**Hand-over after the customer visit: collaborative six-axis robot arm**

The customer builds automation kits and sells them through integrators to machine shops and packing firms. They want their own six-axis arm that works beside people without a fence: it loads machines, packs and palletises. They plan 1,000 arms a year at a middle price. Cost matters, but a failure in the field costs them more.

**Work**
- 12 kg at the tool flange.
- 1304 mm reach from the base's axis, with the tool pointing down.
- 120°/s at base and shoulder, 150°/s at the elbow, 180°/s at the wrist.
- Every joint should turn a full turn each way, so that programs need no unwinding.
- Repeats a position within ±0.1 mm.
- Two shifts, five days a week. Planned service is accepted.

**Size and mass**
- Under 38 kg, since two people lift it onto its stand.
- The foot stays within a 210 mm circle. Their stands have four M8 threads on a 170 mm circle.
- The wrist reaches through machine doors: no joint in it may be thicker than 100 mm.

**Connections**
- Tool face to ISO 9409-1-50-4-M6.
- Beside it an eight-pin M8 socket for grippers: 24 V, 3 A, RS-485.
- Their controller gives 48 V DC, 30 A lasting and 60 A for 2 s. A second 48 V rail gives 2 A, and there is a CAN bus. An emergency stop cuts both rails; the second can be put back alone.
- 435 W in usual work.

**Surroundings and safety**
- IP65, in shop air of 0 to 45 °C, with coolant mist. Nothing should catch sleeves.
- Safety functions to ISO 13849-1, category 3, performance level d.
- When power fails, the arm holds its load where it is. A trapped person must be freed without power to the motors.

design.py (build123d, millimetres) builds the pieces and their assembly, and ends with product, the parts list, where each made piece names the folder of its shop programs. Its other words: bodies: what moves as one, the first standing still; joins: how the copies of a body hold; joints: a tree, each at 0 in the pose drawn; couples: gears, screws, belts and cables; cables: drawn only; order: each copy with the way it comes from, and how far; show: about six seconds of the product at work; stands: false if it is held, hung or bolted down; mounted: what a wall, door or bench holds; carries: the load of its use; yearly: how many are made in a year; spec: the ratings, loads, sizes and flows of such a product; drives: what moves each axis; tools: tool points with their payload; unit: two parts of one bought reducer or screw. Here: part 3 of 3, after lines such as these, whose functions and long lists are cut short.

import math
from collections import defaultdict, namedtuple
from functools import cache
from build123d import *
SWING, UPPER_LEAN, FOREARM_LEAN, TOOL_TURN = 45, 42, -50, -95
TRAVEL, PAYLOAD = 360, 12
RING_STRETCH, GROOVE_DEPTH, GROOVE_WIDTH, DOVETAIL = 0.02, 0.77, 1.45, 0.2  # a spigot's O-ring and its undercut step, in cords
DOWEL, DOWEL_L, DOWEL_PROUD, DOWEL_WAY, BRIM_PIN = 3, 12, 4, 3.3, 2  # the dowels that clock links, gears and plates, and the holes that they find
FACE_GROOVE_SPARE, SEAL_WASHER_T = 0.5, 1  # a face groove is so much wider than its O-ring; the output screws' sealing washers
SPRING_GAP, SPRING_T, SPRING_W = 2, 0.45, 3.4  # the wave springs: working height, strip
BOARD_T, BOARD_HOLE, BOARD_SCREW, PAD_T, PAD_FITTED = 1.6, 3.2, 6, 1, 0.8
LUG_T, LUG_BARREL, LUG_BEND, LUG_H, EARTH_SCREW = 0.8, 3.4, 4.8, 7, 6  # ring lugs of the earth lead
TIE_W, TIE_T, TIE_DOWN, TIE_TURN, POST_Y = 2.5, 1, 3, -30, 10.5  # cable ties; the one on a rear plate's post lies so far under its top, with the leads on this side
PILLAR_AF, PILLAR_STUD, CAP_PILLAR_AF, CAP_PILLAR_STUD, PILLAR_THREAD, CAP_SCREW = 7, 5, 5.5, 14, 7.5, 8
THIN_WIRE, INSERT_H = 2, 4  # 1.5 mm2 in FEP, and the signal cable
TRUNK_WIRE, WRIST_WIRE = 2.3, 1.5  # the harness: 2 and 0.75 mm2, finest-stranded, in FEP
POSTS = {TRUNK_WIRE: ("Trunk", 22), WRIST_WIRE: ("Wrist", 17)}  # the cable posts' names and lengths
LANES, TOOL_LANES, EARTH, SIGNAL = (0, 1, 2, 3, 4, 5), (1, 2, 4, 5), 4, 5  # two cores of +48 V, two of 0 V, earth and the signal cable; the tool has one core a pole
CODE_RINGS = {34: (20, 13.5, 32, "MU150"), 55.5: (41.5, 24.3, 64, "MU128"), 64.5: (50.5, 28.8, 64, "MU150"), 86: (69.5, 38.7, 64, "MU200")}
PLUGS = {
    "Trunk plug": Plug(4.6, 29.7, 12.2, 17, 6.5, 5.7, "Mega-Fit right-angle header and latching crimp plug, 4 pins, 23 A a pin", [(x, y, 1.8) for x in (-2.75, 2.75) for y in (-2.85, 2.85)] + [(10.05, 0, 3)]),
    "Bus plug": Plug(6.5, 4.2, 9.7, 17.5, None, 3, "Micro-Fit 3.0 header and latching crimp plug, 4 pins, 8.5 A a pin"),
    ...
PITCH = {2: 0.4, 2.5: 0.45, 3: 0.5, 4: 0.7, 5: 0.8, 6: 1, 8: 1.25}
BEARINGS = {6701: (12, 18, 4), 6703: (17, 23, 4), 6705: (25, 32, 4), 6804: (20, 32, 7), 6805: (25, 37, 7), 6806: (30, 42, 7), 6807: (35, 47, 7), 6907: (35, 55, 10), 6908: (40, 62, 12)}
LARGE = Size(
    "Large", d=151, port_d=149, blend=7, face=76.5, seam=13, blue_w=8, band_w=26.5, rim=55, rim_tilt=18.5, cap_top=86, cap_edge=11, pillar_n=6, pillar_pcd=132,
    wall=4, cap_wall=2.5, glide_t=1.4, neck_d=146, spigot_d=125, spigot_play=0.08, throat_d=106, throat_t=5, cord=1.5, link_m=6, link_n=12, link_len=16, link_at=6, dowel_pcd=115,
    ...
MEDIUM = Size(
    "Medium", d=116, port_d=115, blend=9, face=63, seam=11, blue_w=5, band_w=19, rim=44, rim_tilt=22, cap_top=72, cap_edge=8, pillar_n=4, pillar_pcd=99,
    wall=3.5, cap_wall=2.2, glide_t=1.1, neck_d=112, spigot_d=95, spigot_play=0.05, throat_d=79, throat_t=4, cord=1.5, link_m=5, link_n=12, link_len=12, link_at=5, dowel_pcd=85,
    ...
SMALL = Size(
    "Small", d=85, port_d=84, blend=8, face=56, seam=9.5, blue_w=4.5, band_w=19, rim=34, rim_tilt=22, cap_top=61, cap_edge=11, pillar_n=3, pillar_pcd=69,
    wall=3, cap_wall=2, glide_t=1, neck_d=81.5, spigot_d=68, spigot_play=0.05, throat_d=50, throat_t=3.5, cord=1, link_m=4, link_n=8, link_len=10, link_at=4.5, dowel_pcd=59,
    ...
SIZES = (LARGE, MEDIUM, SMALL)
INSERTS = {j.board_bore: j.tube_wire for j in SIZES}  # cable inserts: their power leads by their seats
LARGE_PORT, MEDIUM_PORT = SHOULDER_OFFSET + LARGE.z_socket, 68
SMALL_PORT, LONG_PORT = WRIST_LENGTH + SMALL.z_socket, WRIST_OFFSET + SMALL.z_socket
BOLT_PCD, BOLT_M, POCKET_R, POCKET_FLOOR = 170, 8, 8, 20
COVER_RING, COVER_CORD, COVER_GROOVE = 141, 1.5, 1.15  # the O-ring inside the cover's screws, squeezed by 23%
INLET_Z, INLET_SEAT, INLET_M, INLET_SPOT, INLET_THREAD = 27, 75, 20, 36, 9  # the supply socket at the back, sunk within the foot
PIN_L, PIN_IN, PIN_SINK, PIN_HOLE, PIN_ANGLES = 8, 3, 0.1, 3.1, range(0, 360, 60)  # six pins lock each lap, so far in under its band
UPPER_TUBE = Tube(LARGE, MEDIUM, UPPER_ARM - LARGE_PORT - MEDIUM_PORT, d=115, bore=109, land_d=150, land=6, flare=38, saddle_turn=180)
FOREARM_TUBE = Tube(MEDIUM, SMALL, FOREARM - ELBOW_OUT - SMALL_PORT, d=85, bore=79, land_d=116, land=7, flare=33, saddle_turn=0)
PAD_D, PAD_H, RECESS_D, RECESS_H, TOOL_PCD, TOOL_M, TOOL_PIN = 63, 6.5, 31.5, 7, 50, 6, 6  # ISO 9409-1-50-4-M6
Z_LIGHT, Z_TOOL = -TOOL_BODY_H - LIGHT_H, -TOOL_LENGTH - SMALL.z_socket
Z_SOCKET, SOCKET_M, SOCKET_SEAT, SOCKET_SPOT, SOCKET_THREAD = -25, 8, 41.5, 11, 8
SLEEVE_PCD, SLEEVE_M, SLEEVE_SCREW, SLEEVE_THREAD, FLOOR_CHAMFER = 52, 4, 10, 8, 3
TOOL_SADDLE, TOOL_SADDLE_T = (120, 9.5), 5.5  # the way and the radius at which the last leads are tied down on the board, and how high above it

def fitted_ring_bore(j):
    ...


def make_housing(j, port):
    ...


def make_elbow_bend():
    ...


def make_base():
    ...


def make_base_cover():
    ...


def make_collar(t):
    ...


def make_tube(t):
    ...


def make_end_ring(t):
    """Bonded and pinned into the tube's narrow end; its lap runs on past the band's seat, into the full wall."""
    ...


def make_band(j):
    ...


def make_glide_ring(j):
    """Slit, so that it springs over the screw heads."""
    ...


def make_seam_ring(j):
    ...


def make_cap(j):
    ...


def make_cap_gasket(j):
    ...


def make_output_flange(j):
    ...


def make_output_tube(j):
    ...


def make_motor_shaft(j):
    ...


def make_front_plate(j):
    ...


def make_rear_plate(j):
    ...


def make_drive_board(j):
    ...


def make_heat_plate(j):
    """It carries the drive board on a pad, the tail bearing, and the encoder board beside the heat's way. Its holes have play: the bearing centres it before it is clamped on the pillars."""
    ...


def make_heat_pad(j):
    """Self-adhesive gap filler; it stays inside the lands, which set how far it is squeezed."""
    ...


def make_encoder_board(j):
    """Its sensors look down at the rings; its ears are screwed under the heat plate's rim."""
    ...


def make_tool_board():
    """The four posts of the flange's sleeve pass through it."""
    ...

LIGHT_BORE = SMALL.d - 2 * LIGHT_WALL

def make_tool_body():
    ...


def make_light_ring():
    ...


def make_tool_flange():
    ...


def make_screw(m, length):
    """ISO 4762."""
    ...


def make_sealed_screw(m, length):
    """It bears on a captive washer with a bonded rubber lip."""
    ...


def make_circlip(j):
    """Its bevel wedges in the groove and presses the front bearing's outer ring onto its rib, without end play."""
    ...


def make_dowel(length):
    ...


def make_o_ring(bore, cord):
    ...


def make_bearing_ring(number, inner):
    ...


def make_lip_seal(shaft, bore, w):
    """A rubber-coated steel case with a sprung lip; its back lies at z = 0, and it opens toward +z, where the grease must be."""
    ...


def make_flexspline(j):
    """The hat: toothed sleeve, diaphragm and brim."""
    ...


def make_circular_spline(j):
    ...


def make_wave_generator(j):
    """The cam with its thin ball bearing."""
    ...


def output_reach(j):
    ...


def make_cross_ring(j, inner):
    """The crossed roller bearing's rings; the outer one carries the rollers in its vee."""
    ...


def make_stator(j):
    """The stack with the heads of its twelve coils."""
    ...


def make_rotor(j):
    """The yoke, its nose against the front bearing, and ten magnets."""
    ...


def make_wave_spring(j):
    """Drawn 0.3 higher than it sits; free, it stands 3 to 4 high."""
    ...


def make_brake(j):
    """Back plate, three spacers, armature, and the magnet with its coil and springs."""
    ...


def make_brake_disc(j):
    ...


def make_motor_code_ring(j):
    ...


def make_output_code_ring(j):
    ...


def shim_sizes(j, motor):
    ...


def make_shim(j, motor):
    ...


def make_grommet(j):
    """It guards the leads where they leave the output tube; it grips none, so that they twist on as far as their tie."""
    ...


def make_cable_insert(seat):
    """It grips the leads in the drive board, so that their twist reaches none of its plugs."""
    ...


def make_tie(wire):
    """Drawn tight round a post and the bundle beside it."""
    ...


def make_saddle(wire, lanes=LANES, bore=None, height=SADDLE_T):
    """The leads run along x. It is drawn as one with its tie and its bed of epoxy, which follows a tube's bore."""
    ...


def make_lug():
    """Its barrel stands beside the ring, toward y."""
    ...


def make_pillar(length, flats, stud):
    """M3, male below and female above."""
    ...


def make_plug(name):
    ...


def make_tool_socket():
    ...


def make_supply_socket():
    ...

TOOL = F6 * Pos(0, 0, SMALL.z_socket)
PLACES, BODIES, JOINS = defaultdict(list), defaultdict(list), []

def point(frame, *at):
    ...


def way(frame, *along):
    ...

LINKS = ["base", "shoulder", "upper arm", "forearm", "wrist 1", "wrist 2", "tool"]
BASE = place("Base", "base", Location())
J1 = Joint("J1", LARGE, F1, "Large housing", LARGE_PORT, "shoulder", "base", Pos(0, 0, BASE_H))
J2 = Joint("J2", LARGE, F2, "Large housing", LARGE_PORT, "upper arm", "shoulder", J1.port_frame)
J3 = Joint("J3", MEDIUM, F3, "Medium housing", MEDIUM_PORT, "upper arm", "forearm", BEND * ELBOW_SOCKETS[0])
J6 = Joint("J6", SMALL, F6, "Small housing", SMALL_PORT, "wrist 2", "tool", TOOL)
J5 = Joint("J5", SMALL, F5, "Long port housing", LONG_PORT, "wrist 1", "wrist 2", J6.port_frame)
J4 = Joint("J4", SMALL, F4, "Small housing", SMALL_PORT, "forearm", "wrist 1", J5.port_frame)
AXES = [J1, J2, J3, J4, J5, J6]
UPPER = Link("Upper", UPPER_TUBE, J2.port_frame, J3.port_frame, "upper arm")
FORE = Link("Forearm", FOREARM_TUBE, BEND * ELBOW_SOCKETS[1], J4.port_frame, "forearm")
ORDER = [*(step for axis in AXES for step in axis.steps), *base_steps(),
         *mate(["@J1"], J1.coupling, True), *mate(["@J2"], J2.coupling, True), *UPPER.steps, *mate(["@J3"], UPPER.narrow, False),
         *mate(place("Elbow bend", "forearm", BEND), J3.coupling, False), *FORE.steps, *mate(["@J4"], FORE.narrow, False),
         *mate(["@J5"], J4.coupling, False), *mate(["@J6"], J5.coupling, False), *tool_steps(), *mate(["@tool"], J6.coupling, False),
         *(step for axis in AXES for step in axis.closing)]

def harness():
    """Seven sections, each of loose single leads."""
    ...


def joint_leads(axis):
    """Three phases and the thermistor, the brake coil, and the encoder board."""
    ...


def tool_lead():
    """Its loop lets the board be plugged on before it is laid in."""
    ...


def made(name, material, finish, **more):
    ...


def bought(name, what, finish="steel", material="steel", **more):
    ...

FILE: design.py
def standard(name, what, **more):
    return {name: {"bought": what, **more}}


def locked_screw(name, m, length):
    """For a grip under one diameter, which stretches too little to keep its preload: it is bought with a dry, microencapsulated adhesive on its thread."""
    return standard(name, f"ISO4762 M{m}x{length} with thread lock, pre-coated to DIN 267-27")


def thread(male, m, start, end, pitch=None):
    return {"male": male, "d": m, "pitch": pitch or PITCH[m], "from": list(start), "to": list(end)}


def pillar(name, length, flats, stud, metal):
    threads = [thread(True, 3, (0, 0, 0), (0, 0, -stud)), thread(False, 3, (0, 0, length), (0, 0, length - PILLAR_THREAD))]
    return bought(name, f"hexagon pillar M3 x {length:g}, {flats} across flats, male and female, {stud} mm stud", metal, metal, threads=threads)


def lip_seal(name, shaft, bore, w, rubber, **more):
    return bought(name, f"lip seal {shaft} x {bore} x {w} {rubber}", "black rubber", f"rubber {rubber}", **more)


def code_ring(name, d, bore, grams):
    return bought(name, f"axial magnetic nonius code ring {d}, {CODE_RINGS[d][2]} pole pairs, on a steel hub with a bore of {bore}", "blackened steel", grams=grams)


WHITE, BLUE, SATIN, BRIGHT = "#e6e6e6 paint", "#1c2a78 plastic", "satin aluminium", "polished aluminium"
CAST, BAR = "aluminium A356", "aluminium 6061-T6"


def joint_pieces(j):
    n, g = j.name, j.grams
    gear = f"strain wave reducer, size {j.gear}, {j.ratio}:1, hat type with crossed roller bearing"
    motor = f"frameless servo motor {j.stator_d} x {j.stack}, 48 V, {j.motor_nm[0]} N m rated, {j.motor_nm[1]} N m and {j.amps} A peak, with thermistor"
    brake = f"spring-applied brake {j.brake_d} x {j.brake_w}, {j.brake_nm} N m, coil 48 V 6 W"
    inner_threads = [thread(False, j.output_m, (x, y, j.z_cross), (x, y, j.z_cross + output_reach(j) + 1.5)) for x, y in j.output_holes]
    pieces = [
        made(f"{n} cap", "PC-ABS V0", "#e6e6e6 plastic"), made(f"{n} cap gasket", "foam", "#dcdcdc plastic"), made(f"{n} band", "silicone", BLUE), made(f"{n} seam ring", "silicone", BLUE),
        made(f"{n} glide ring", "acetal (POM)", "#e6e6e6 plastic", flexible=True), made(f"{n} output flange", BAR, "aluminium"), made(f"{n} output tube", BAR, "aluminium"),
        made(f"{n} motor shaft", "alloy steel 42CrMo4", "steel"), made(f"{n} front plate", BAR, "aluminium"), made(f"{n} rear plate", BAR, "aluminium"),
        made(f"{n} heat plate", BAR, "aluminium"), made(f"{n} heat pad", "silicone", "#8d9bb0 plastic"), made(f"{n} drive board", "FR4", "green plastic"), made(f"{n} encoder board", "FR4", "green plastic"),
        bought(f"{n} flexspline", gear, grams=g["flexspline"]), bought(f"{n} circular spline", gear, "blackened steel", grams=g["spline"]), bought(f"{n} wave generator", gear, grams=g["wave"]),
        bought(f"{n} output bearing outer", gear, grams=g["outer"]), bought(f"{n} output bearing inner", gear, grams=g["inner"], threads=inner_threads),
        bought(f"{n} stator", motor, "copper", grams=g["stator"]), bought(f"{n} rotor", motor, grams=g["rotor"]),
        bought(f"{n} brake", brake, "blackened steel", grams=g["brake"]), bought(f"{n} brake disc", brake, "#6b5a48 plastic", grams=g["disc"]),
        code_ring(f"{n} motor code ring", j.motor_code, j.tail_d, g["motor_code"]), code_ring(f"{n} output code ring", j.output_code, j.tail[0], g["output_code"]),
        bought(f"{n} wave spring", f"wave spring for a bearing of {j.rear[1]} mm, {j.preload} N at {SPRING_GAP} mm", material="spring steel", flexible=True),
        bought(f"{n} grommet", f"split grommet for a {j.tube_bore} mm bore", "black rubber", "rubber NBR"),
        lip_seal(f"{n} output seal", j.spigot_d, j.seal_d, j.seal_w, "NBR", grams=g["seal"]), lip_seal(f"{n} shaft seal", *j.shaft_seal, "FKM"), lip_seal(f"{n} nose seal", *j.nose_seal, "FKM"),
        bought(f"{n} output screw", f"socket screw M{j.output_m} x {j.output_len}, 12.9, with a captive sealing washer", "blackened steel", threads=[thread(True, j.output_m, (0, 0, -SEAL_WASHER_T), (0, 0, -j.output_len))]),
        bought(f"{n} circlip", f"bevelled circlip for a {j.front[1]} mm bore, {j.clip_t} thick", "blackened steel", "spring steel", flexible=True), standard(f"{n} plate O-ring", f"ORING {j.plate_ring}x{j.cord}"),
        *(bought(f"{n} {use} shim", "peelable laminated shim {:g} x {:g}, in leaves of 0.05".format(*shim_sizes(j, use == "motor")), "stainless steel", "stainless steel") for use in ("motor", "output")),
        standard(f"{n} O-ring", f"ORING {fitted_ring_bore(j) / (1 + RING_STRETCH):.0f}x{j.cord}"), pillar(f"{n} pillar", j.z_heat - j.z_brake, PILLAR_AF, PILLAR_STUD, "aluminium")]
    for side, number in (("front", j.front_bearing), ("rear", j.rear_bearing), ("tail", j.tail_bearing)):
        what = f"BEARING {number}" if number in (6804, 6805) else f"ball bearing {number}-2Z, " + " x ".join(map(str, BEARINGS[number]))
        pieces += [bought(f"{n} {side} bearing {race}", what) for race in ("inner", "outer")]
    pieces.append(locked_screw(f"{n} link screw", j.link_m, j.link_len))
    pieces += [standard(f"{n} {use} screw", f"ISO4762 M{vars(j)[use + '_m']}x{vars(j)[use + '_len']}") for use in ("gear", "wave", "plate", "brake")]
    return pieces


PIECES = [
    made("Base", CAST, BRIGHT), made("Base cover", "aluminium 5052-H32", "aluminium"), standard("Cover O-ring", f"ORING {COVER_RING}x{COVER_CORD}"),
    *(made(name, CAST, WHITE) for name in ("Large housing", "Medium housing", "Small housing", "Long port housing", "Elbow bend")),
    *(made(f"{link} {piece}", BAR, SATIN) for link in ("Upper", "Forearm") for piece in ("tube", "collar", "end ring")),
    made("Tool body", BAR, BRIGHT), made("Tool flange", BAR, BRIGHT), made("Light ring", "PC", "#cfe4ff plastic"), made("Tool board", "FR4", "green plastic"),
    bought("Supply socket", "M23 panel socket IP67 with O-ring, 8 pins: 48 V and 0 V at 30 A, release line, bus pair, shield, a spare, and earth bonded to its shell", "chrome", "brass", grams=70,
           threads=[thread(True, INLET_M, (0, 0, 0), (0, 0, -INLET_THREAD), 1.5)]),
    bought("Tool socket", "M8 panel socket IP67 with O-ring, 8 pins, 1.5 A a pin", "chrome", "brass", grams=6, threads=[thread(True, SOCKET_M, (0, 0, 0), (0, 0, -SOCKET_THREAD), 1)]),
    standard("Light O-ring", f"ORING {LIGHT_BORE:g}x{SMALL.cord}"), locked_screw("Cover screw", 3, 8), standard("Board screw", f"ISO4762 M3x{BOARD_SCREW}"),
    locked_screw("Tool screw", SLEEVE_M, SLEEVE_SCREW), standard("Earth screw", f"ISO4762 M3x{EARTH_SCREW}"), standard("Dowel", f"ISO2338 {DOWEL}x{DOWEL_L}"), standard("Link pin", f"ISO2338 {DOWEL}x{PIN_L}"),
    bought("Cap screw", f"self-sealing socket screw M3 x {CAP_SCREW}, with an O-ring under its head", "stainless steel", "stainless steel", threads=[thread(True, 3, (0, 0, 0), (0, 0, -CAP_SCREW))]),
    bought("Upright earth lug", "ring lug M3, to 2.5 mm2, bent 90 degrees", "tin", "copper"),
    *(pillar(f"{name} post", length, CAP_PILLAR_AF, PILLAR_STUD, "aluminium") for name, length in POSTS.values()),
    *(bought(f"{name} tie", f"cable tie {TIE_W} x 100", "black plastic", "PA6", flexible=True) for name, _ in POSTS.values()),
    *(bought(f"{name} saddle", "bond-on cable saddle, with its cable tie", "black plastic", "PA6") for name in ("Base", "Upper", "Forearm", "Tool")),
    *(pillar(f"Cap pillar {length}", length, CAP_PILLAR_AF, CAP_PILLAR_STUD, "brass") for length in sorted({length for j in SIZES for length in j.cap_pillar})),
    *(bought(f"Cable insert {seat}", f"split cable insert for a {seat} mm bore, five leads of {wire} and one of {THIN_WIRE} mm", "black rubber", "rubber NBR") for seat, wire in INSERTS.items()),
    *(bought(name, plug.what, "black plastic" if plug.pitch >= 3 else "white plastic", "PA6") for name, plug in PLUGS.items()),
    *(piece for j in SIZES for piece in joint_pieces(j))]

if __name__ == "__main__":
    assembly = Compound(children=[
        *[at * make_base() for at in PLACES["Base"]],  # Base
        *[at * make_base_cover() for at in PLACES["Base cover"]],  # Base cover
        *[at * make_o_ring(COVER_RING, COVER_CORD) for at in PLACES["Cover O-ring"]],  # Cover O-ring
        *[at * make_screw(3, 8) for at in PLACES["Cover screw"]],  # Cover screw
        *[at * make_supply_socket() for at in PLACES["Supply socket"]],  # Supply socket
        *[at * make_housing(LARGE, LARGE_PORT) for at in PLACES["Large housing"]],  # Large housing
        *[at * make_housing(MEDIUM, MEDIUM_PORT) for at in PLACES["Medium housing"]],  # Medium housing
        *[at * make_housing(SMALL, SMALL_PORT) for at in PLACES["Small housing"]],  # Small housing
        *[at * make_housing(SMALL, LONG_PORT) for at in PLACES["Long port housing"]],  # Long port housing
        *[at * make_elbow_bend() for at in PLACES["Elbow bend"]],  # Elbow bend
        *[at * make_tube(UPPER_TUBE) for at in PLACES["Upper tube"]],  # Upper tube
        *[at * make_collar(UPPER_TUBE) for at in PLACES["Upper collar"]],  # Upper collar
        *[at * make_end_ring(UPPER_TUBE) for at in PLACES["Upper end ring"]],  # Upper end ring
        *[at * make_tube(FOREARM_TUBE) for at in PLACES["Forearm tube"]],  # Forearm tube
        *[at * make_collar(FOREARM_TUBE) for at in PLACES["Forearm collar"]],  # Forearm collar
        *[at * make_end_ring(FOREARM_TUBE) for at in PLACES["Forearm end ring"]],  # Forearm end ring
        *[at * make_tool_body() for at in PLACES["Tool body"]],  # Tool body
        *[at * make_light_ring() for at in PLACES["Light ring"]],  # Light ring
        *[at * make_tool_flange() for at in PLACES["Tool flange"]],  # Tool flange
        *[at * make_tool_socket() for at in PLACES["Tool socket"]],  # Tool socket
        *[at * make_tool_board() for at in PLACES["Tool board"]],  # Tool board
        *[at * make_o_ring(LIGHT_BORE, SMALL.cord) for at in PLACES["Light O-ring"]],  # Light O-ring
        *[at * make_screw(3, BOARD_SCREW) for at in PLACES["Board screw"]],  # Board screw
        *[at * make_screw(SLEEVE_M, SLEEVE_SCREW) for at in PLACES["Tool screw"]],  # Tool screw

        *[at * make_cap(LARGE) for at in PLACES["Large cap"]],  # Large cap
        *[at * make_cap_gasket(LARGE) for at in PLACES["Large cap gasket"]],  # Large cap gasket
        *[at * make_band(LARGE) for at in PLACES["Large band"]],  # Large band
        *[at * make_glide_ring(LARGE) for at in PLACES["Large glide ring"]],  # Large glide ring
        *[at * make_seam_ring(LARGE) for at in PLACES["Large seam ring"]],  # Large seam ring
        *[at * make_output_flange(LARGE) for at in PLACES["Large output flange"]],  # Large output flange
        *[at * make_output_tube(LARGE) for at in PLACES["Large output tube"]],  # Large output tube
        *[at * make_motor_shaft(LARGE) for at in PLACES["Large motor shaft"]],  # Large motor shaft
        *[at * make_front_plate(LARGE) for at in PLACES["Large front plate"]],  # Large front plate
        *[at * make_rear_plate(LARGE) for at in PLACES["Large rear plate"]],  # Large rear plate
        *[at * make_heat_plate(LARGE) for at in PLACES["Large heat plate"]],  # Large heat plate
        *[at * make_heat_pad(LARGE) for at in PLACES["Large heat pad"]],  # Large heat pad
        *[at * make_drive_board(LARGE) for at in PLACES["Large drive board"]],  # Large drive board
        *[at * make_encoder_board(LARGE) for at in PLACES["Large encoder board"]],  # Large encoder board
        *[at * make_flexspline(LARGE) for at in PLACES["Large flexspline"]],  # Large flexspline
        *[at * make_circular_spline(LARGE) for at in PLACES["Large circular spline"]],  # Large circular spline
        *[at * make_wave_generator(LARGE) for at in PLACES["Large wave generator"]],  # Large wave generator
        *[at * make_stator(LARGE) for at in PLACES["Large stator"]],  # Large stator
        *[at * make_rotor(LARGE) for at in PLACES["Large rotor"]],  # Large rotor
        *[at * make_wave_spring(LARGE) for at in PLACES["Large wave spring"]],  # Large wave spring
        *[at * make_brake(LARGE) for at in PLACES["Large brake"]],  # Large brake
        *[at * make_brake_disc(LARGE) for at in PLACES["Large brake disc"]],  # Large brake disc
        *[at * make_motor_code_ring(LARGE) for at in PLACES["Large motor code ring"]],  # Large motor code ring
        *[at * make_output_code_ring(LARGE) for at in PLACES["Large output code ring"]],  # Large output code ring
        *[at * make_grommet(LARGE) for at in PLACES["Large grommet"]],  # Large grommet
        *[at * make_cross_ring(LARGE, inner=True) for at in PLACES["Large output bearing inner"]],  # Large output bearing inner
        *[at * make_bearing_ring(LARGE.front_bearing, inner=True) for at in PLACES["Large front bearing inner"]],  # Large front bearing inner
        *[at * make_bearing_ring(LARGE.rear_bearing, inner=True) for at in PLACES["Large rear bearing inner"]],  # Large rear bearing inner
        *[at * make_bearing_ring(LARGE.tail_bearing, inner=True) for at in PLACES["Large tail bearing inner"]],  # Large tail bearing inner
        *[at * make_cross_ring(LARGE, inner=False) for at in PLACES["Large output bearing outer"]],  # Large output bearing outer
        *[at * make_bearing_ring(LARGE.front_bearing, inner=False) for at in PLACES["Large front bearing outer"]],  # Large front bearing outer
        *[at * make_bearing_ring(LARGE.rear_bearing, inner=False) for at in PLACES["Large rear bearing outer"]],  # Large rear bearing outer
        *[at * make_bearing_ring(LARGE.tail_bearing, inner=False) for at in PLACES["Large tail bearing outer"]],  # Large tail bearing outer
        *[at * make_lip_seal(LARGE.spigot_d, LARGE.seal_d, LARGE.seal_w) for at in PLACES["Large output seal"]],  # Large output seal
        *[at * make_lip_seal(*LARGE.shaft_seal) for at in PLACES["Large shaft seal"]],  # Large shaft seal
        *[at * make_lip_seal(*LARGE.nose_seal) for at in PLACES["Large nose seal"]],  # Large nose seal
        *[at * make_o_ring(fitted_ring_bore(LARGE), LARGE.cord) for at in PLACES["Large O-ring"]],  # Large O-ring
        *[at * make_o_ring(LARGE.plate_ring, LARGE.cord) for at in PLACES["Large plate O-ring"]],  # Large plate O-ring
        *[at * make_circlip(LARGE) for at in PLACES["Large circlip"]],  # Large circlip
        *[at * make_shim(LARGE, motor=True) for at in PLACES["Large motor shim"]],  # Large motor shim
        *[at * make_shim(LARGE, motor=False) for at in PLACES["Large output shim"]],  # Large output shim
        *[at * make_pillar(LARGE.z_heat - LARGE.z_brake, PILLAR_AF, PILLAR_STUD) for at in PLACES["Large pillar"]],  # Large pillar
        *[at * make_screw(LARGE.link_m, LARGE.link_len) for at in PLACES["Large link screw"]],  # Large link screw
        *[at * make_screw(LARGE.gear_m, LARGE.gear_len) for at in PLACES["Large gear screw"]],  # Large gear screw
        *[at * make_sealed_screw(LARGE.output_m, LARGE.output_len) for at in PLACES["Large output screw"]],  # Large output screw
        *[at * make_screw(LARGE.wave_m, LARGE.wave_len) for at in PLACES["Large wave screw"]],  # Large wave screw
        *[at * make_screw(LARGE.plate_m, LARGE.plate_len) for at in PLACES["Large plate screw"]],  # Large plate screw
        *[at * make_screw(LARGE.brake_m, LARGE.brake_len) for at in PLACES["Large brake screw"]],  # Large brake screw

        *[at * make_cap(MEDIUM) for at in PLACES["Medium cap"]],  # Medium cap
        *[at * make_cap_gasket(MEDIUM) for at in PLACES["Medium cap gasket"]],  # Medium cap gasket
        *[at * make_band(MEDIUM) for at in PLACES["Medium band"]],  # Medium band
        *[at * make_glide_ring(MEDIUM) for at in PLACES["Medium glide ring"]],  # Medium glide ring
        *[at * make_seam_ring(MEDIUM) for at in PLACES["Medium seam ring"]],  # Medium seam ring
        *[at * make_output_flange(MEDIUM) for at in PLACES["Medium output flange"]],  # Medium output flange
        *[at * make_output_tube(MEDIUM) for at in PLACES["Medium output tube"]],  # Medium output tube
        *[at * make_motor_shaft(MEDIUM) for at in PLACES["Medium motor shaft"]],  # Medium motor shaft
        *[at * make_front_plate(MEDIUM) for at in PLACES["Medium front plate"]],  # Medium front plate
        *[at * make_rear_plate(MEDIUM) for at in PLACES["Medium rear plate"]],  # Medium rear plate
        *[at * make_heat_plate(MEDIUM) for at in PLACES["Medium heat plate"]],  # Medium heat plate
        *[at * make_heat_pad(MEDIUM) for at in PLACES["Medium heat pad"]],  # Medium heat pad
        *[at * make_drive_board(MEDIUM) for at in PLACES["Medium drive board"]],  # Medium drive board
        *[at * make_encoder_board(MEDIUM) for at in PLACES["Medium encoder board"]],  # Medium encoder board
        *[at * make_flexspline(MEDIUM) for at in PLACES["Medium flexspline"]],  # Medium flexspline
        *[at * make_circular_spline(MEDIUM) for at in PLACES["Medium circular spline"]],  # Medium circular spline
        *[at * make_wave_generator(MEDIUM) for at in PLACES["Medium wave generator"]],  # Medium wave generator
        *[at * make_stator(MEDIUM) for at in PLACES["Medium stator"]],  # Medium stator
        *[at * make_rotor(MEDIUM) for at in PLACES["Medium rotor"]],  # Medium rotor
        *[at * make_wave_spring(MEDIUM) for at in PLACES["Medium wave spring"]],  # Medium wave spring
        *[at * make_brake(MEDIUM) for at in PLACES["Medium brake"]],  # Medium brake
        *[at * make_brake_disc(MEDIUM) for at in PLACES["Medium brake disc"]],  # Medium brake disc
        *[at * make_motor_code_ring(MEDIUM) for at in PLACES["Medium motor code ring"]],  # Medium motor code ring
        *[at * make_output_code_ring(MEDIUM) for at in PLACES["Medium output code ring"]],  # Medium output code ring
        *[at * make_grommet(MEDIUM) for at in PLACES["Medium grommet"]],  # Medium grommet
        *[at * make_cross_ring(MEDIUM, inner=True) for at in PLACES["Medium output bearing inner"]],  # Medium output bearing inner
        *[at * make_bearing_ring(MEDIUM.front_bearing, inner=True) for at in PLACES["Medium front bearing inner"]],  # Medium front bearing inner
        *[at * make_bearing_ring(MEDIUM.rear_bearing, inner=True) for at in PLACES["Medium rear bearing inner"]],  # Medium rear bearing inner
        *[at * make_bearing_ring(MEDIUM.tail_bearing, inner=True) for at in PLACES["Medium tail bearing inner"]],  # Medium tail bearing inner
        *[at * make_cross_ring(MEDIUM, inner=False) for at in PLACES["Medium output bearing outer"]],  # Medium output bearing outer
        *[at * make_bearing_ring(MEDIUM.front_bearing, inner=False) for at in PLACES["Medium front bearing outer"]],  # Medium front bearing outer
        *[at * make_bearing_ring(MEDIUM.rear_bearing, inner=False) for at in PLACES["Medium rear bearing outer"]],  # Medium rear bearing outer
        *[at * make_bearing_ring(MEDIUM.tail_bearing, inner=False) for at in PLACES["Medium tail bearing outer"]],  # Medium tail bearing outer
        *[at * make_lip_seal(MEDIUM.spigot_d, MEDIUM.seal_d, MEDIUM.seal_w) for at in PLACES["Medium output seal"]],  # Medium output seal
        *[at * make_lip_seal(*MEDIUM.shaft_seal) for at in PLACES["Medium shaft seal"]],  # Medium shaft seal
        *[at * make_lip_seal(*MEDIUM.nose_seal) for at in PLACES["Medium nose seal"]],  # Medium nose seal
        *[at * make_o_ring(fitted_ring_bore(MEDIUM), MEDIUM.cord) for at in PLACES["Medium O-ring"]],  # Medium O-ring
        *[at * make_o_ring(MEDIUM.plate_ring, MEDIUM.cord) for at in PLACES["Medium plate O-ring"]],  # Medium plate O-ring
        *[at * make_circlip(MEDIUM) for at in PLACES["Medium circlip"]],  # Medium circlip
        *[at * make_shim(MEDIUM, motor=True) for at in PLACES["Medium motor shim"]],  # Medium motor shim
        *[at * make_shim(MEDIUM, motor=False) for at in PLACES["Medium output shim"]],  # Medium output shim
        *[at * make_pillar(MEDIUM.z_heat - MEDIUM.z_brake, PILLAR_AF, PILLAR_STUD) for at in PLACES["Medium pillar"]],  # Medium pillar
        *[at * make_screw(MEDIUM.link_m, MEDIUM.link_len) for at in PLACES["Medium link screw"]],  # Medium link screw
        *[at * make_screw(MEDIUM.gear_m, MEDIUM.gear_len) for at in PLACES["Medium gear screw"]],  # Medium gear screw
        *[at * make_sealed_screw(MEDIUM.output_m, MEDIUM.output_len) for at in PLACES["Medium output screw"]],  # Medium output screw
        *[at * make_screw(MEDIUM.wave_m, MEDIUM.wave_len) for at in PLACES["Medium wave screw"]],  # Medium wave screw
        *[at * make_screw(MEDIUM.plate_m, MEDIUM.plate_len) for at in PLACES["Medium plate screw"]],  # Medium plate screw
        *[at * make_screw(MEDIUM.brake_m, MEDIUM.brake_len) for at in PLACES["Medium brake screw"]],  # Medium brake screw

        *[at * make_cap(SMALL) for at in PLACES["Small cap"]],  # Small cap
        *[at * make_cap_gasket(SMALL) for at in PLACES["Small cap gasket"]],  # Small cap gasket
        *[at * make_band(SMALL) for at in PLACES["Small band"]],  # Small band
        *[at * make_glide_ring(SMALL) for at in PLACES["Small glide ring"]],  # Small glide ring

        *[at * make_seam_ring(SMALL) for at in PLACES["Small seam ring"]],  # Small seam ring
        *[at * make_output_flange(SMALL) for at in PLACES["Small output flange"]],  # Small output flange
        *[at * make_output_tube(SMALL) for at in PLACES["Small output tube"]],  # Small output tube
        *[at * make_motor_shaft(SMALL) for at in PLACES["Small motor shaft"]],  # Small motor shaft
        *[at * make_front_plate(SMALL) for at in PLACES["Small front plate"]],  # Small front plate
        *[at * make_rear_plate(SMALL) for at in PLACES["Small rear plate"]],  # Small rear plate
        *[at * make_heat_plate(SMALL) for at in PLACES["Small heat plate"]],  # Small heat plate
        *[at * make_heat_pad(SMALL) for at in PLACES["Small heat pad"]],  # Small heat pad
        *[at * make_drive_board(SMALL) for at in PLACES["Small drive board"]],  # Small drive board
        *[at * make_encoder_board(SMALL) for at in PLACES["Small encoder board"]],  # Small encoder board
        *[at * make_flexspline(SMALL) for at in PLACES["Small flexspline"]],  # Small flexspline
        *[at * make_circular_spline(SMALL) for at in PLACES["Small circular spline"]],  # Small circular spline
        *[at * make_wave_generator(SMALL) for at in PLACES["Small wave generator"]],  # Small wave generator
        *[at * make_stator(SMALL) for at in PLACES["Small stator"]],  # Small stator
        *[at * make_rotor(SMALL) for at in PLACES["Small rotor"]],  # Small rotor
        *[at * make_wave_spring(SMALL) for at in PLACES["Small wave spring"]],  # Small wave spring
        *[at * make_brake(SMALL) for at in PLACES["Small brake"]],  # Small brake
        *[at * make_brake_disc(SMALL) for at in PLACES["Small brake disc"]],  # Small brake disc
        *[at * make_motor_code_ring(SMALL) for at in PLACES["Small motor code ring"]],  # Small motor code ring
        *[at * make_output_code_ring(SMALL) for at in PLACES["Small output code ring"]],  # Small output code ring
        *[at * make_grommet(SMALL) for at in PLACES["Small grommet"]],  # Small grommet
        *[at * make_cross_ring(SMALL, inner=True) for at in PLACES["Small output bearing inner"]],  # Small output bearing inner
        *[at * make_bearing_ring(SMALL.front_bearing, inner=True) for at in PLACES["Small front bearing inner"]],  # Small front bearing inner
        *[at * make_bearing_ring(SMALL.rear_bearing, inner=True) for at in PLACES["Small rear bearing inner"]],  # Small rear bearing inner
        *[at * make_bearing_ring(SMALL.tail_bearing, inner=True) for at in PLACES["Small tail bearing inner"]],  # Small tail bearing inner
        *[at * make_cross_ring(SMALL, inner=False) for at in PLACES["Small output bearing outer"]],  # Small output bearing outer
        *[at * make_bearing_ring(SMALL.front_bearing, inner=False) for at in PLACES["Small front bearing outer"]],  # Small front bearing outer
        *[at * make_bearing_ring(SMALL.rear_bearing, inner=False) for at in PLACES["Small rear bearing outer"]],  # Small rear bearing outer
        *[at * make_bearing_ring(SMALL.tail_bearing, inner=False) for at in PLACES["Small tail bearing outer"]],  # Small tail bearing outer
        *[at * make_lip_seal(SMALL.spigot_d, SMALL.seal_d, SMALL.seal_w) for at in PLACES["Small output seal"]],  # Small output seal
        *[at * make_lip_seal(*SMALL.shaft_seal) for at in PLACES["Small shaft seal"]],  # Small shaft seal
        *[at * make_lip_seal(*SMALL.nose_seal) for at in PLACES["Small nose seal"]],  # Small nose seal
        *[at * make_o_ring(fitted_ring_bore(SMALL), SMALL.cord) for at in PLACES["Small O-ring"]],  # Small O-ring
        *[at * make_o_ring(SMALL.plate_ring, SMALL.cord) for at in PLACES["Small plate O-ring"]],  # Small plate O-ring
        *[at * make_circlip(SMALL) for at in PLACES["Small circlip"]],  # Small circlip
        *[at * make_shim(SMALL, motor=True) for at in PLACES["Small motor shim"]],  # Small motor shim
        *[at * make_shim(SMALL, motor=False) for at in PLACES["Small output shim"]],  # Small output shim
        *[at * make_pillar(SMALL.z_heat - SMALL.z_brake, PILLAR_AF, PILLAR_STUD) for at in PLACES["Small pillar"]],  # Small pillar
        *[at * make_screw(SMALL.link_m, SMALL.link_len) for at in PLACES["Small link screw"]],  # Small link screw
        *[at * make_screw(SMALL.gear_m, SMALL.gear_len) for at in PLACES["Small gear screw"]],  # Small gear screw
        *[at * make_sealed_screw(SMALL.output_m, SMALL.output_len) for at in PLACES["Small output screw"]],  # Small output screw
        *[at * make_screw(SMALL.wave_m, SMALL.wave_len) for at in PLACES["Small wave screw"]],  # Small wave screw
        *[at * make_screw(SMALL.plate_m, SMALL.plate_len) for at in PLACES["Small plate screw"]],  # Small plate screw
        *[at * make_screw(SMALL.brake_m, SMALL.brake_len) for at in PLACES["Small brake screw"]],  # Small brake screw

        *[at * make_dowel(DOWEL_L) for at in PLACES["Dowel"]],  # Dowel
        *[at * make_dowel(PIN_L) for at in PLACES["Link pin"]],  # Link pin
        *[at * make_pillar(13, CAP_PILLAR_AF, CAP_PILLAR_STUD) for at in PLACES["Cap pillar 13"]],  # Cap pillar 13
        *[at * make_pillar(18, CAP_PILLAR_AF, CAP_PILLAR_STUD) for at in PLACES["Cap pillar 18"]],  # Cap pillar 18
        *[at * make_pillar(19, CAP_PILLAR_AF, CAP_PILLAR_STUD) for at in PLACES["Cap pillar 19"]],  # Cap pillar 19
        *[at * make_pillar(20, CAP_PILLAR_AF, CAP_PILLAR_STUD) for at in PLACES["Cap pillar 20"]],  # Cap pillar 20
        *[at * make_pillar(25, CAP_PILLAR_AF, CAP_PILLAR_STUD) for at in PLACES["Cap pillar 25"]],  # Cap pillar 25
        *[at * make_cable_insert(13) for at in PLACES["Cable insert 13"]],  # Cable insert 13
        *[at * make_cable_insert(19) for at in PLACES["Cable insert 19"]],  # Cable insert 19
        *[at * make_pillar(POSTS[TRUNK_WIRE][1], CAP_PILLAR_AF, PILLAR_STUD) for at in PLACES["Trunk post"]],  # Trunk post
        *[at * make_pillar(POSTS[WRIST_WIRE][1], CAP_PILLAR_AF, PILLAR_STUD) for at in PLACES["Wrist post"]],  # Wrist post
        *[at * make_tie(TRUNK_WIRE) for at in PLACES["Trunk tie"]],  # Trunk tie
        *[at * make_tie(WRIST_WIRE) for at in PLACES["Wrist tie"]],  # Wrist tie
        *[at * make_saddle(TRUNK_WIRE) for at in PLACES["Base saddle"]],  # Base saddle
        *[at * make_saddle(TRUNK_WIRE, bore=UPPER_TUBE.bore) for at in PLACES["Upper saddle"]],  # Upper saddle
        *[at * make_saddle(WRIST_WIRE, bore=FOREARM_TUBE.bore) for at in PLACES["Forearm saddle"]],  # Forearm saddle
        *[at * make_saddle(WRIST_WIRE, TOOL_LANES, height=TOOL_SADDLE_T) for at in PLACES["Tool saddle"]],  # Tool saddle
        *[at * make_lug() for at in PLACES["Upright earth lug"]],  # Upright earth lug
        *[at * make_screw(3, EARTH_SCREW) for at in PLACES["Earth screw"]],  # Earth screw
        *[at * make_screw(3, CAP_SCREW) for at in PLACES["Cap screw"]],  # Cap screw
        *[at * make_plug("Trunk plug") for at in PLACES["Trunk plug"]],  # Trunk plug
        *[at * make_plug("Bus plug") for at in PLACES["Bus plug"]],  # Bus plug
        *[at * make_plug("Tool bus plug") for at in PLACES["Tool bus plug"]],  # Tool bus plug
        *[at * make_plug("Power plug 6") for at in PLACES["Power plug 6"]],  # Power plug 6
        *[at * make_plug("Power plug 3") for at in PLACES["Power plug 3"]],  # Power plug 3
        *[at * make_plug("Wrist motor plug") for at in PLACES["Wrist motor plug"]],  # Wrist motor plug
        *[at * make_plug("Signal plug") for at in PLACES["Signal plug"]],  # Signal plug
        *[at * make_plug("Side signal plug") for at in PLACES["Side signal plug"]],  # Side signal plug
        *[at * make_plug("Brake plug") for at in PLACES["Brake plug"]],  # Brake plug
        *[at * make_plug("Thermistor plug") for at in PLACES["Thermistor plug"]],  # Thermistor plug
        *[at * make_plug("Encoder plug") for at in PLACES["Encoder plug"]],  # Encoder plug
        *[at * make_plug("Sensor plug") for at in PLACES["Sensor plug"]],  # Sensor plug
        *[at * make_plug("Tool plug") for at in PLACES["Tool plug"]],  # Tool plug
    ])


def hinge(name, on, moves, frame, **more):
    return {"name": name, "type": "hinge", "on": on, "moves": moves, "at": point(frame, 0, 0, 0), "axis": way(frame, 0, 0, 1), **more}


def reach_to(swing, upper, fore, tilt, spin, seconds):
    """A move with the tool pointing down: the base's turn, both arms' lean from upright, and the tool's tilt to the side and its turn."""
    return {"move": {"J1": swing, "J2": UPPER_LEAN - upper, "J3": upper - UPPER_LEAN + FOREARM_LEAN - fore, "J4": FOREARM_LEAN - fore - 90, "J5": TOOL_TURN + 90 + tilt, "J6": spin}, "seconds": seconds}


product = {
    "name": "Six-axis collaborative arm, 12 kg",
    "yearly": 1000,
    "pieces": {name: entry for piece in PIECES for name, entry in piece.items()},
    "bodies": {body: BODIES[body] for body in LINKS + [axis.rotor_body for axis in AXES]},
    # The link, cover and tool screws come with their thread lock, which also seals the link screws (class 12.9). The other screws, the pillars and the panel sockets get a locking coat as they are fitted; it isn't drawn
    # Each header is drawn as one piece with its plug: only the header is soldered, and the plug pulls off
    "joins": JOINS,
    # No axis has a stop: the controller counts the turns, and keeps the arm from striking itself.
    "joints": [hinge(axis.name, LINKS[k], LINKS[k + 1], axis.frame, range=[-TRAVEL, TRAVEL]) for k, axis in enumerate(AXES)]
    + [hinge(f"{axis.name} motor", axis.fixed, axis.rotor_body, axis.frame) for axis in AXES],
    # With the flexspline held, the circular spline turns with the wave generator, once in ratio + 1 turns. J1 and J2 carry their housings round their outputs.
    "couples": [{"follows": f"{axis.name} motor", "drive": axis.name, "ratio": (axis.j.ratio + 1) * (-1 if axis in (J1, J2) else 1), "between": axis.wave + (axis.flexspline if axis in (J1, J2) else axis.spline), "unit": True} for axis in AXES],
    # Rated and peak torques lie within the gears' average and repeated peak loads; the motors give them through the ratio at 75% efficiency.
    "drives": [{"joint": axis.name, "by": axis.stator + axis.rotor, "rated": axis.j.rated, "peak": axis.j.peak, "speed": speed, "brake": True} for axis, speed in zip(AXES, (120, 120, 150, 180, 180, 180))],
    # Level at full reach, the payload at the flange takes all of J2's rated torque: a load further out is derated, and accelerations draw on the peak.
    "tools": [{"on": "Tool flange-1", "at": point(TOOL, 0, 0, Z_TOOL), "payload_kg": PAYLOAD}],
    # Drive rail: 48 V from the controller, 9 A usual, 30 A lasting and 60 A for 2 s, within which it plans the moves; its 30 A slow fuse and its braking resistor are there, on the arm's side of the contactors.
    #   It runs from the supply socket, with 0 V, from drive board to drive board and on to the tool board: two cores of 2 mm2 a pole to J3, whose board has a 15 A fuse for the two of 0.75 mm2 beyond;
    #   the tool board has one core a pole, and a fuse of 3 A. Every plug of the harness is crimped, and latches.
    # Release rail: 48 V 2 A, fused in the controller, in the grey signal cable with the CAN pair. It alone feeds the brake coils (6 W each) and each drive board's 12 V (0.2 A, gate drivers),
    #   5 V (0.4 A, encoder board) and its two 3.3 V (0.1 A each, controller and monitor). No part joins it to the drive rail, so that no turning motor can feed it. The tool board makes 24 V (3 A) and 3.3 V, and ends the bus.
    # Stop: the two-channel stop buttons and their contactors are in the controller. They cut both rails: whatever a joint's controller does, its gate drivers go dead and its brake closes by its springs.
    #   Each drive board has a second channel, the monitor, with its own regulator, clock, current amplifiers and CAN node. It reads the shunts and all three position sensors, checks torque, speed and travel,
    #   and opens its own two switches, in the gate drivers' supply and in series with the brake, if a limit is passed, if the channels disagree, or if it stops itself.
    #   To free someone, the controller's release key puts on the release rail alone, and one brake opens while its button is held, with no power on the motors.
    # Earth: the socket's shell earths the base; the green lead runs on past every bearing, to a screw of its own on each rear plate, and through the tool board's bus plug to a screw in the flange.
    # Each motor: its board's three-phase bridge, motor plug, yellow, blue and brown leads (25, 15 or 6 A rms at peak torque), each leg's shunt tapped at both ends; its thermistor: white lead, an analogue input.
    # Each brake: its board's two low-side switches in series, with a Zener clamp that lets the coil drop fast, brake plug, orange lead. Both encoders of a joint: SSI, encoder plug, grey lead.
    # Light ring: red, green and blue LEDs on the tool board's rim. Tool socket: grey lead; it has 24 V and 0 V on two pins each (1.5 A a pin, with self-resetting fuses),
    #   two current-limited pins that are inputs or outputs, and RS-485 with a TVS array at the board's plug, and no analogue lines or 12 V setting
    # The cores of one lead (signal, thermistor, brake, encoders, tool, and the two wires of a motor's doubled pin) are drawn as one cable
    # Through each joint the leads are single, finest-stranded and unsheathed. They are gripped on both sides, in the drive board's insert and by a tie on the output's link, and lie straight and loose between,
    #   where they take the joint's turn as twist; so no plug or lug feels it. Two saddles carry them in each arm tube.
    "cables": harness() + [lead for axis in AXES for lead in joint_leads(axis)] + [tool_lead()],
    # A harness section is tied and plugged on the output's link first. Its crimped contacts pass the joint's tube as the links are joined, and are clicked into their plugs under the open cap; the split insert follows.
    "order": ORDER,
    "show": [{"light": True, "seconds": 0.3}, reach_to(0, -5, -95, 0, 0, 1.2), reach_to(0, -20, -122, 0, 0, 0.6), reach_to(0, -5, -90, 0, 0, 0.6), reach_to(110, -25, -85, 60, -90, 1.2),
             reach_to(110, -36, -108, 60, -90, 0.6), reach_to(110, -36, -108, 60, 270, 2), {"move": {axis.name: 0 for axis in AXES}, "seconds": 1.6}],
    "stands": False,
    "mounted": BASE,
    "carries": [{"on": ["Tool flange-1"], "newtons": round(PAYLOAD * 9.81)}],
    "spec": {"grams": 34000, "volts": 48, "watts": 435, "ip": 65, "mates": [["Base-1", f"PCD {BOLT_PCD}"], ["Tool flange-1", f"PCD {TOOL_PCD}"], ["Tool flange-1", f"M{TOOL_M}"]]},
}
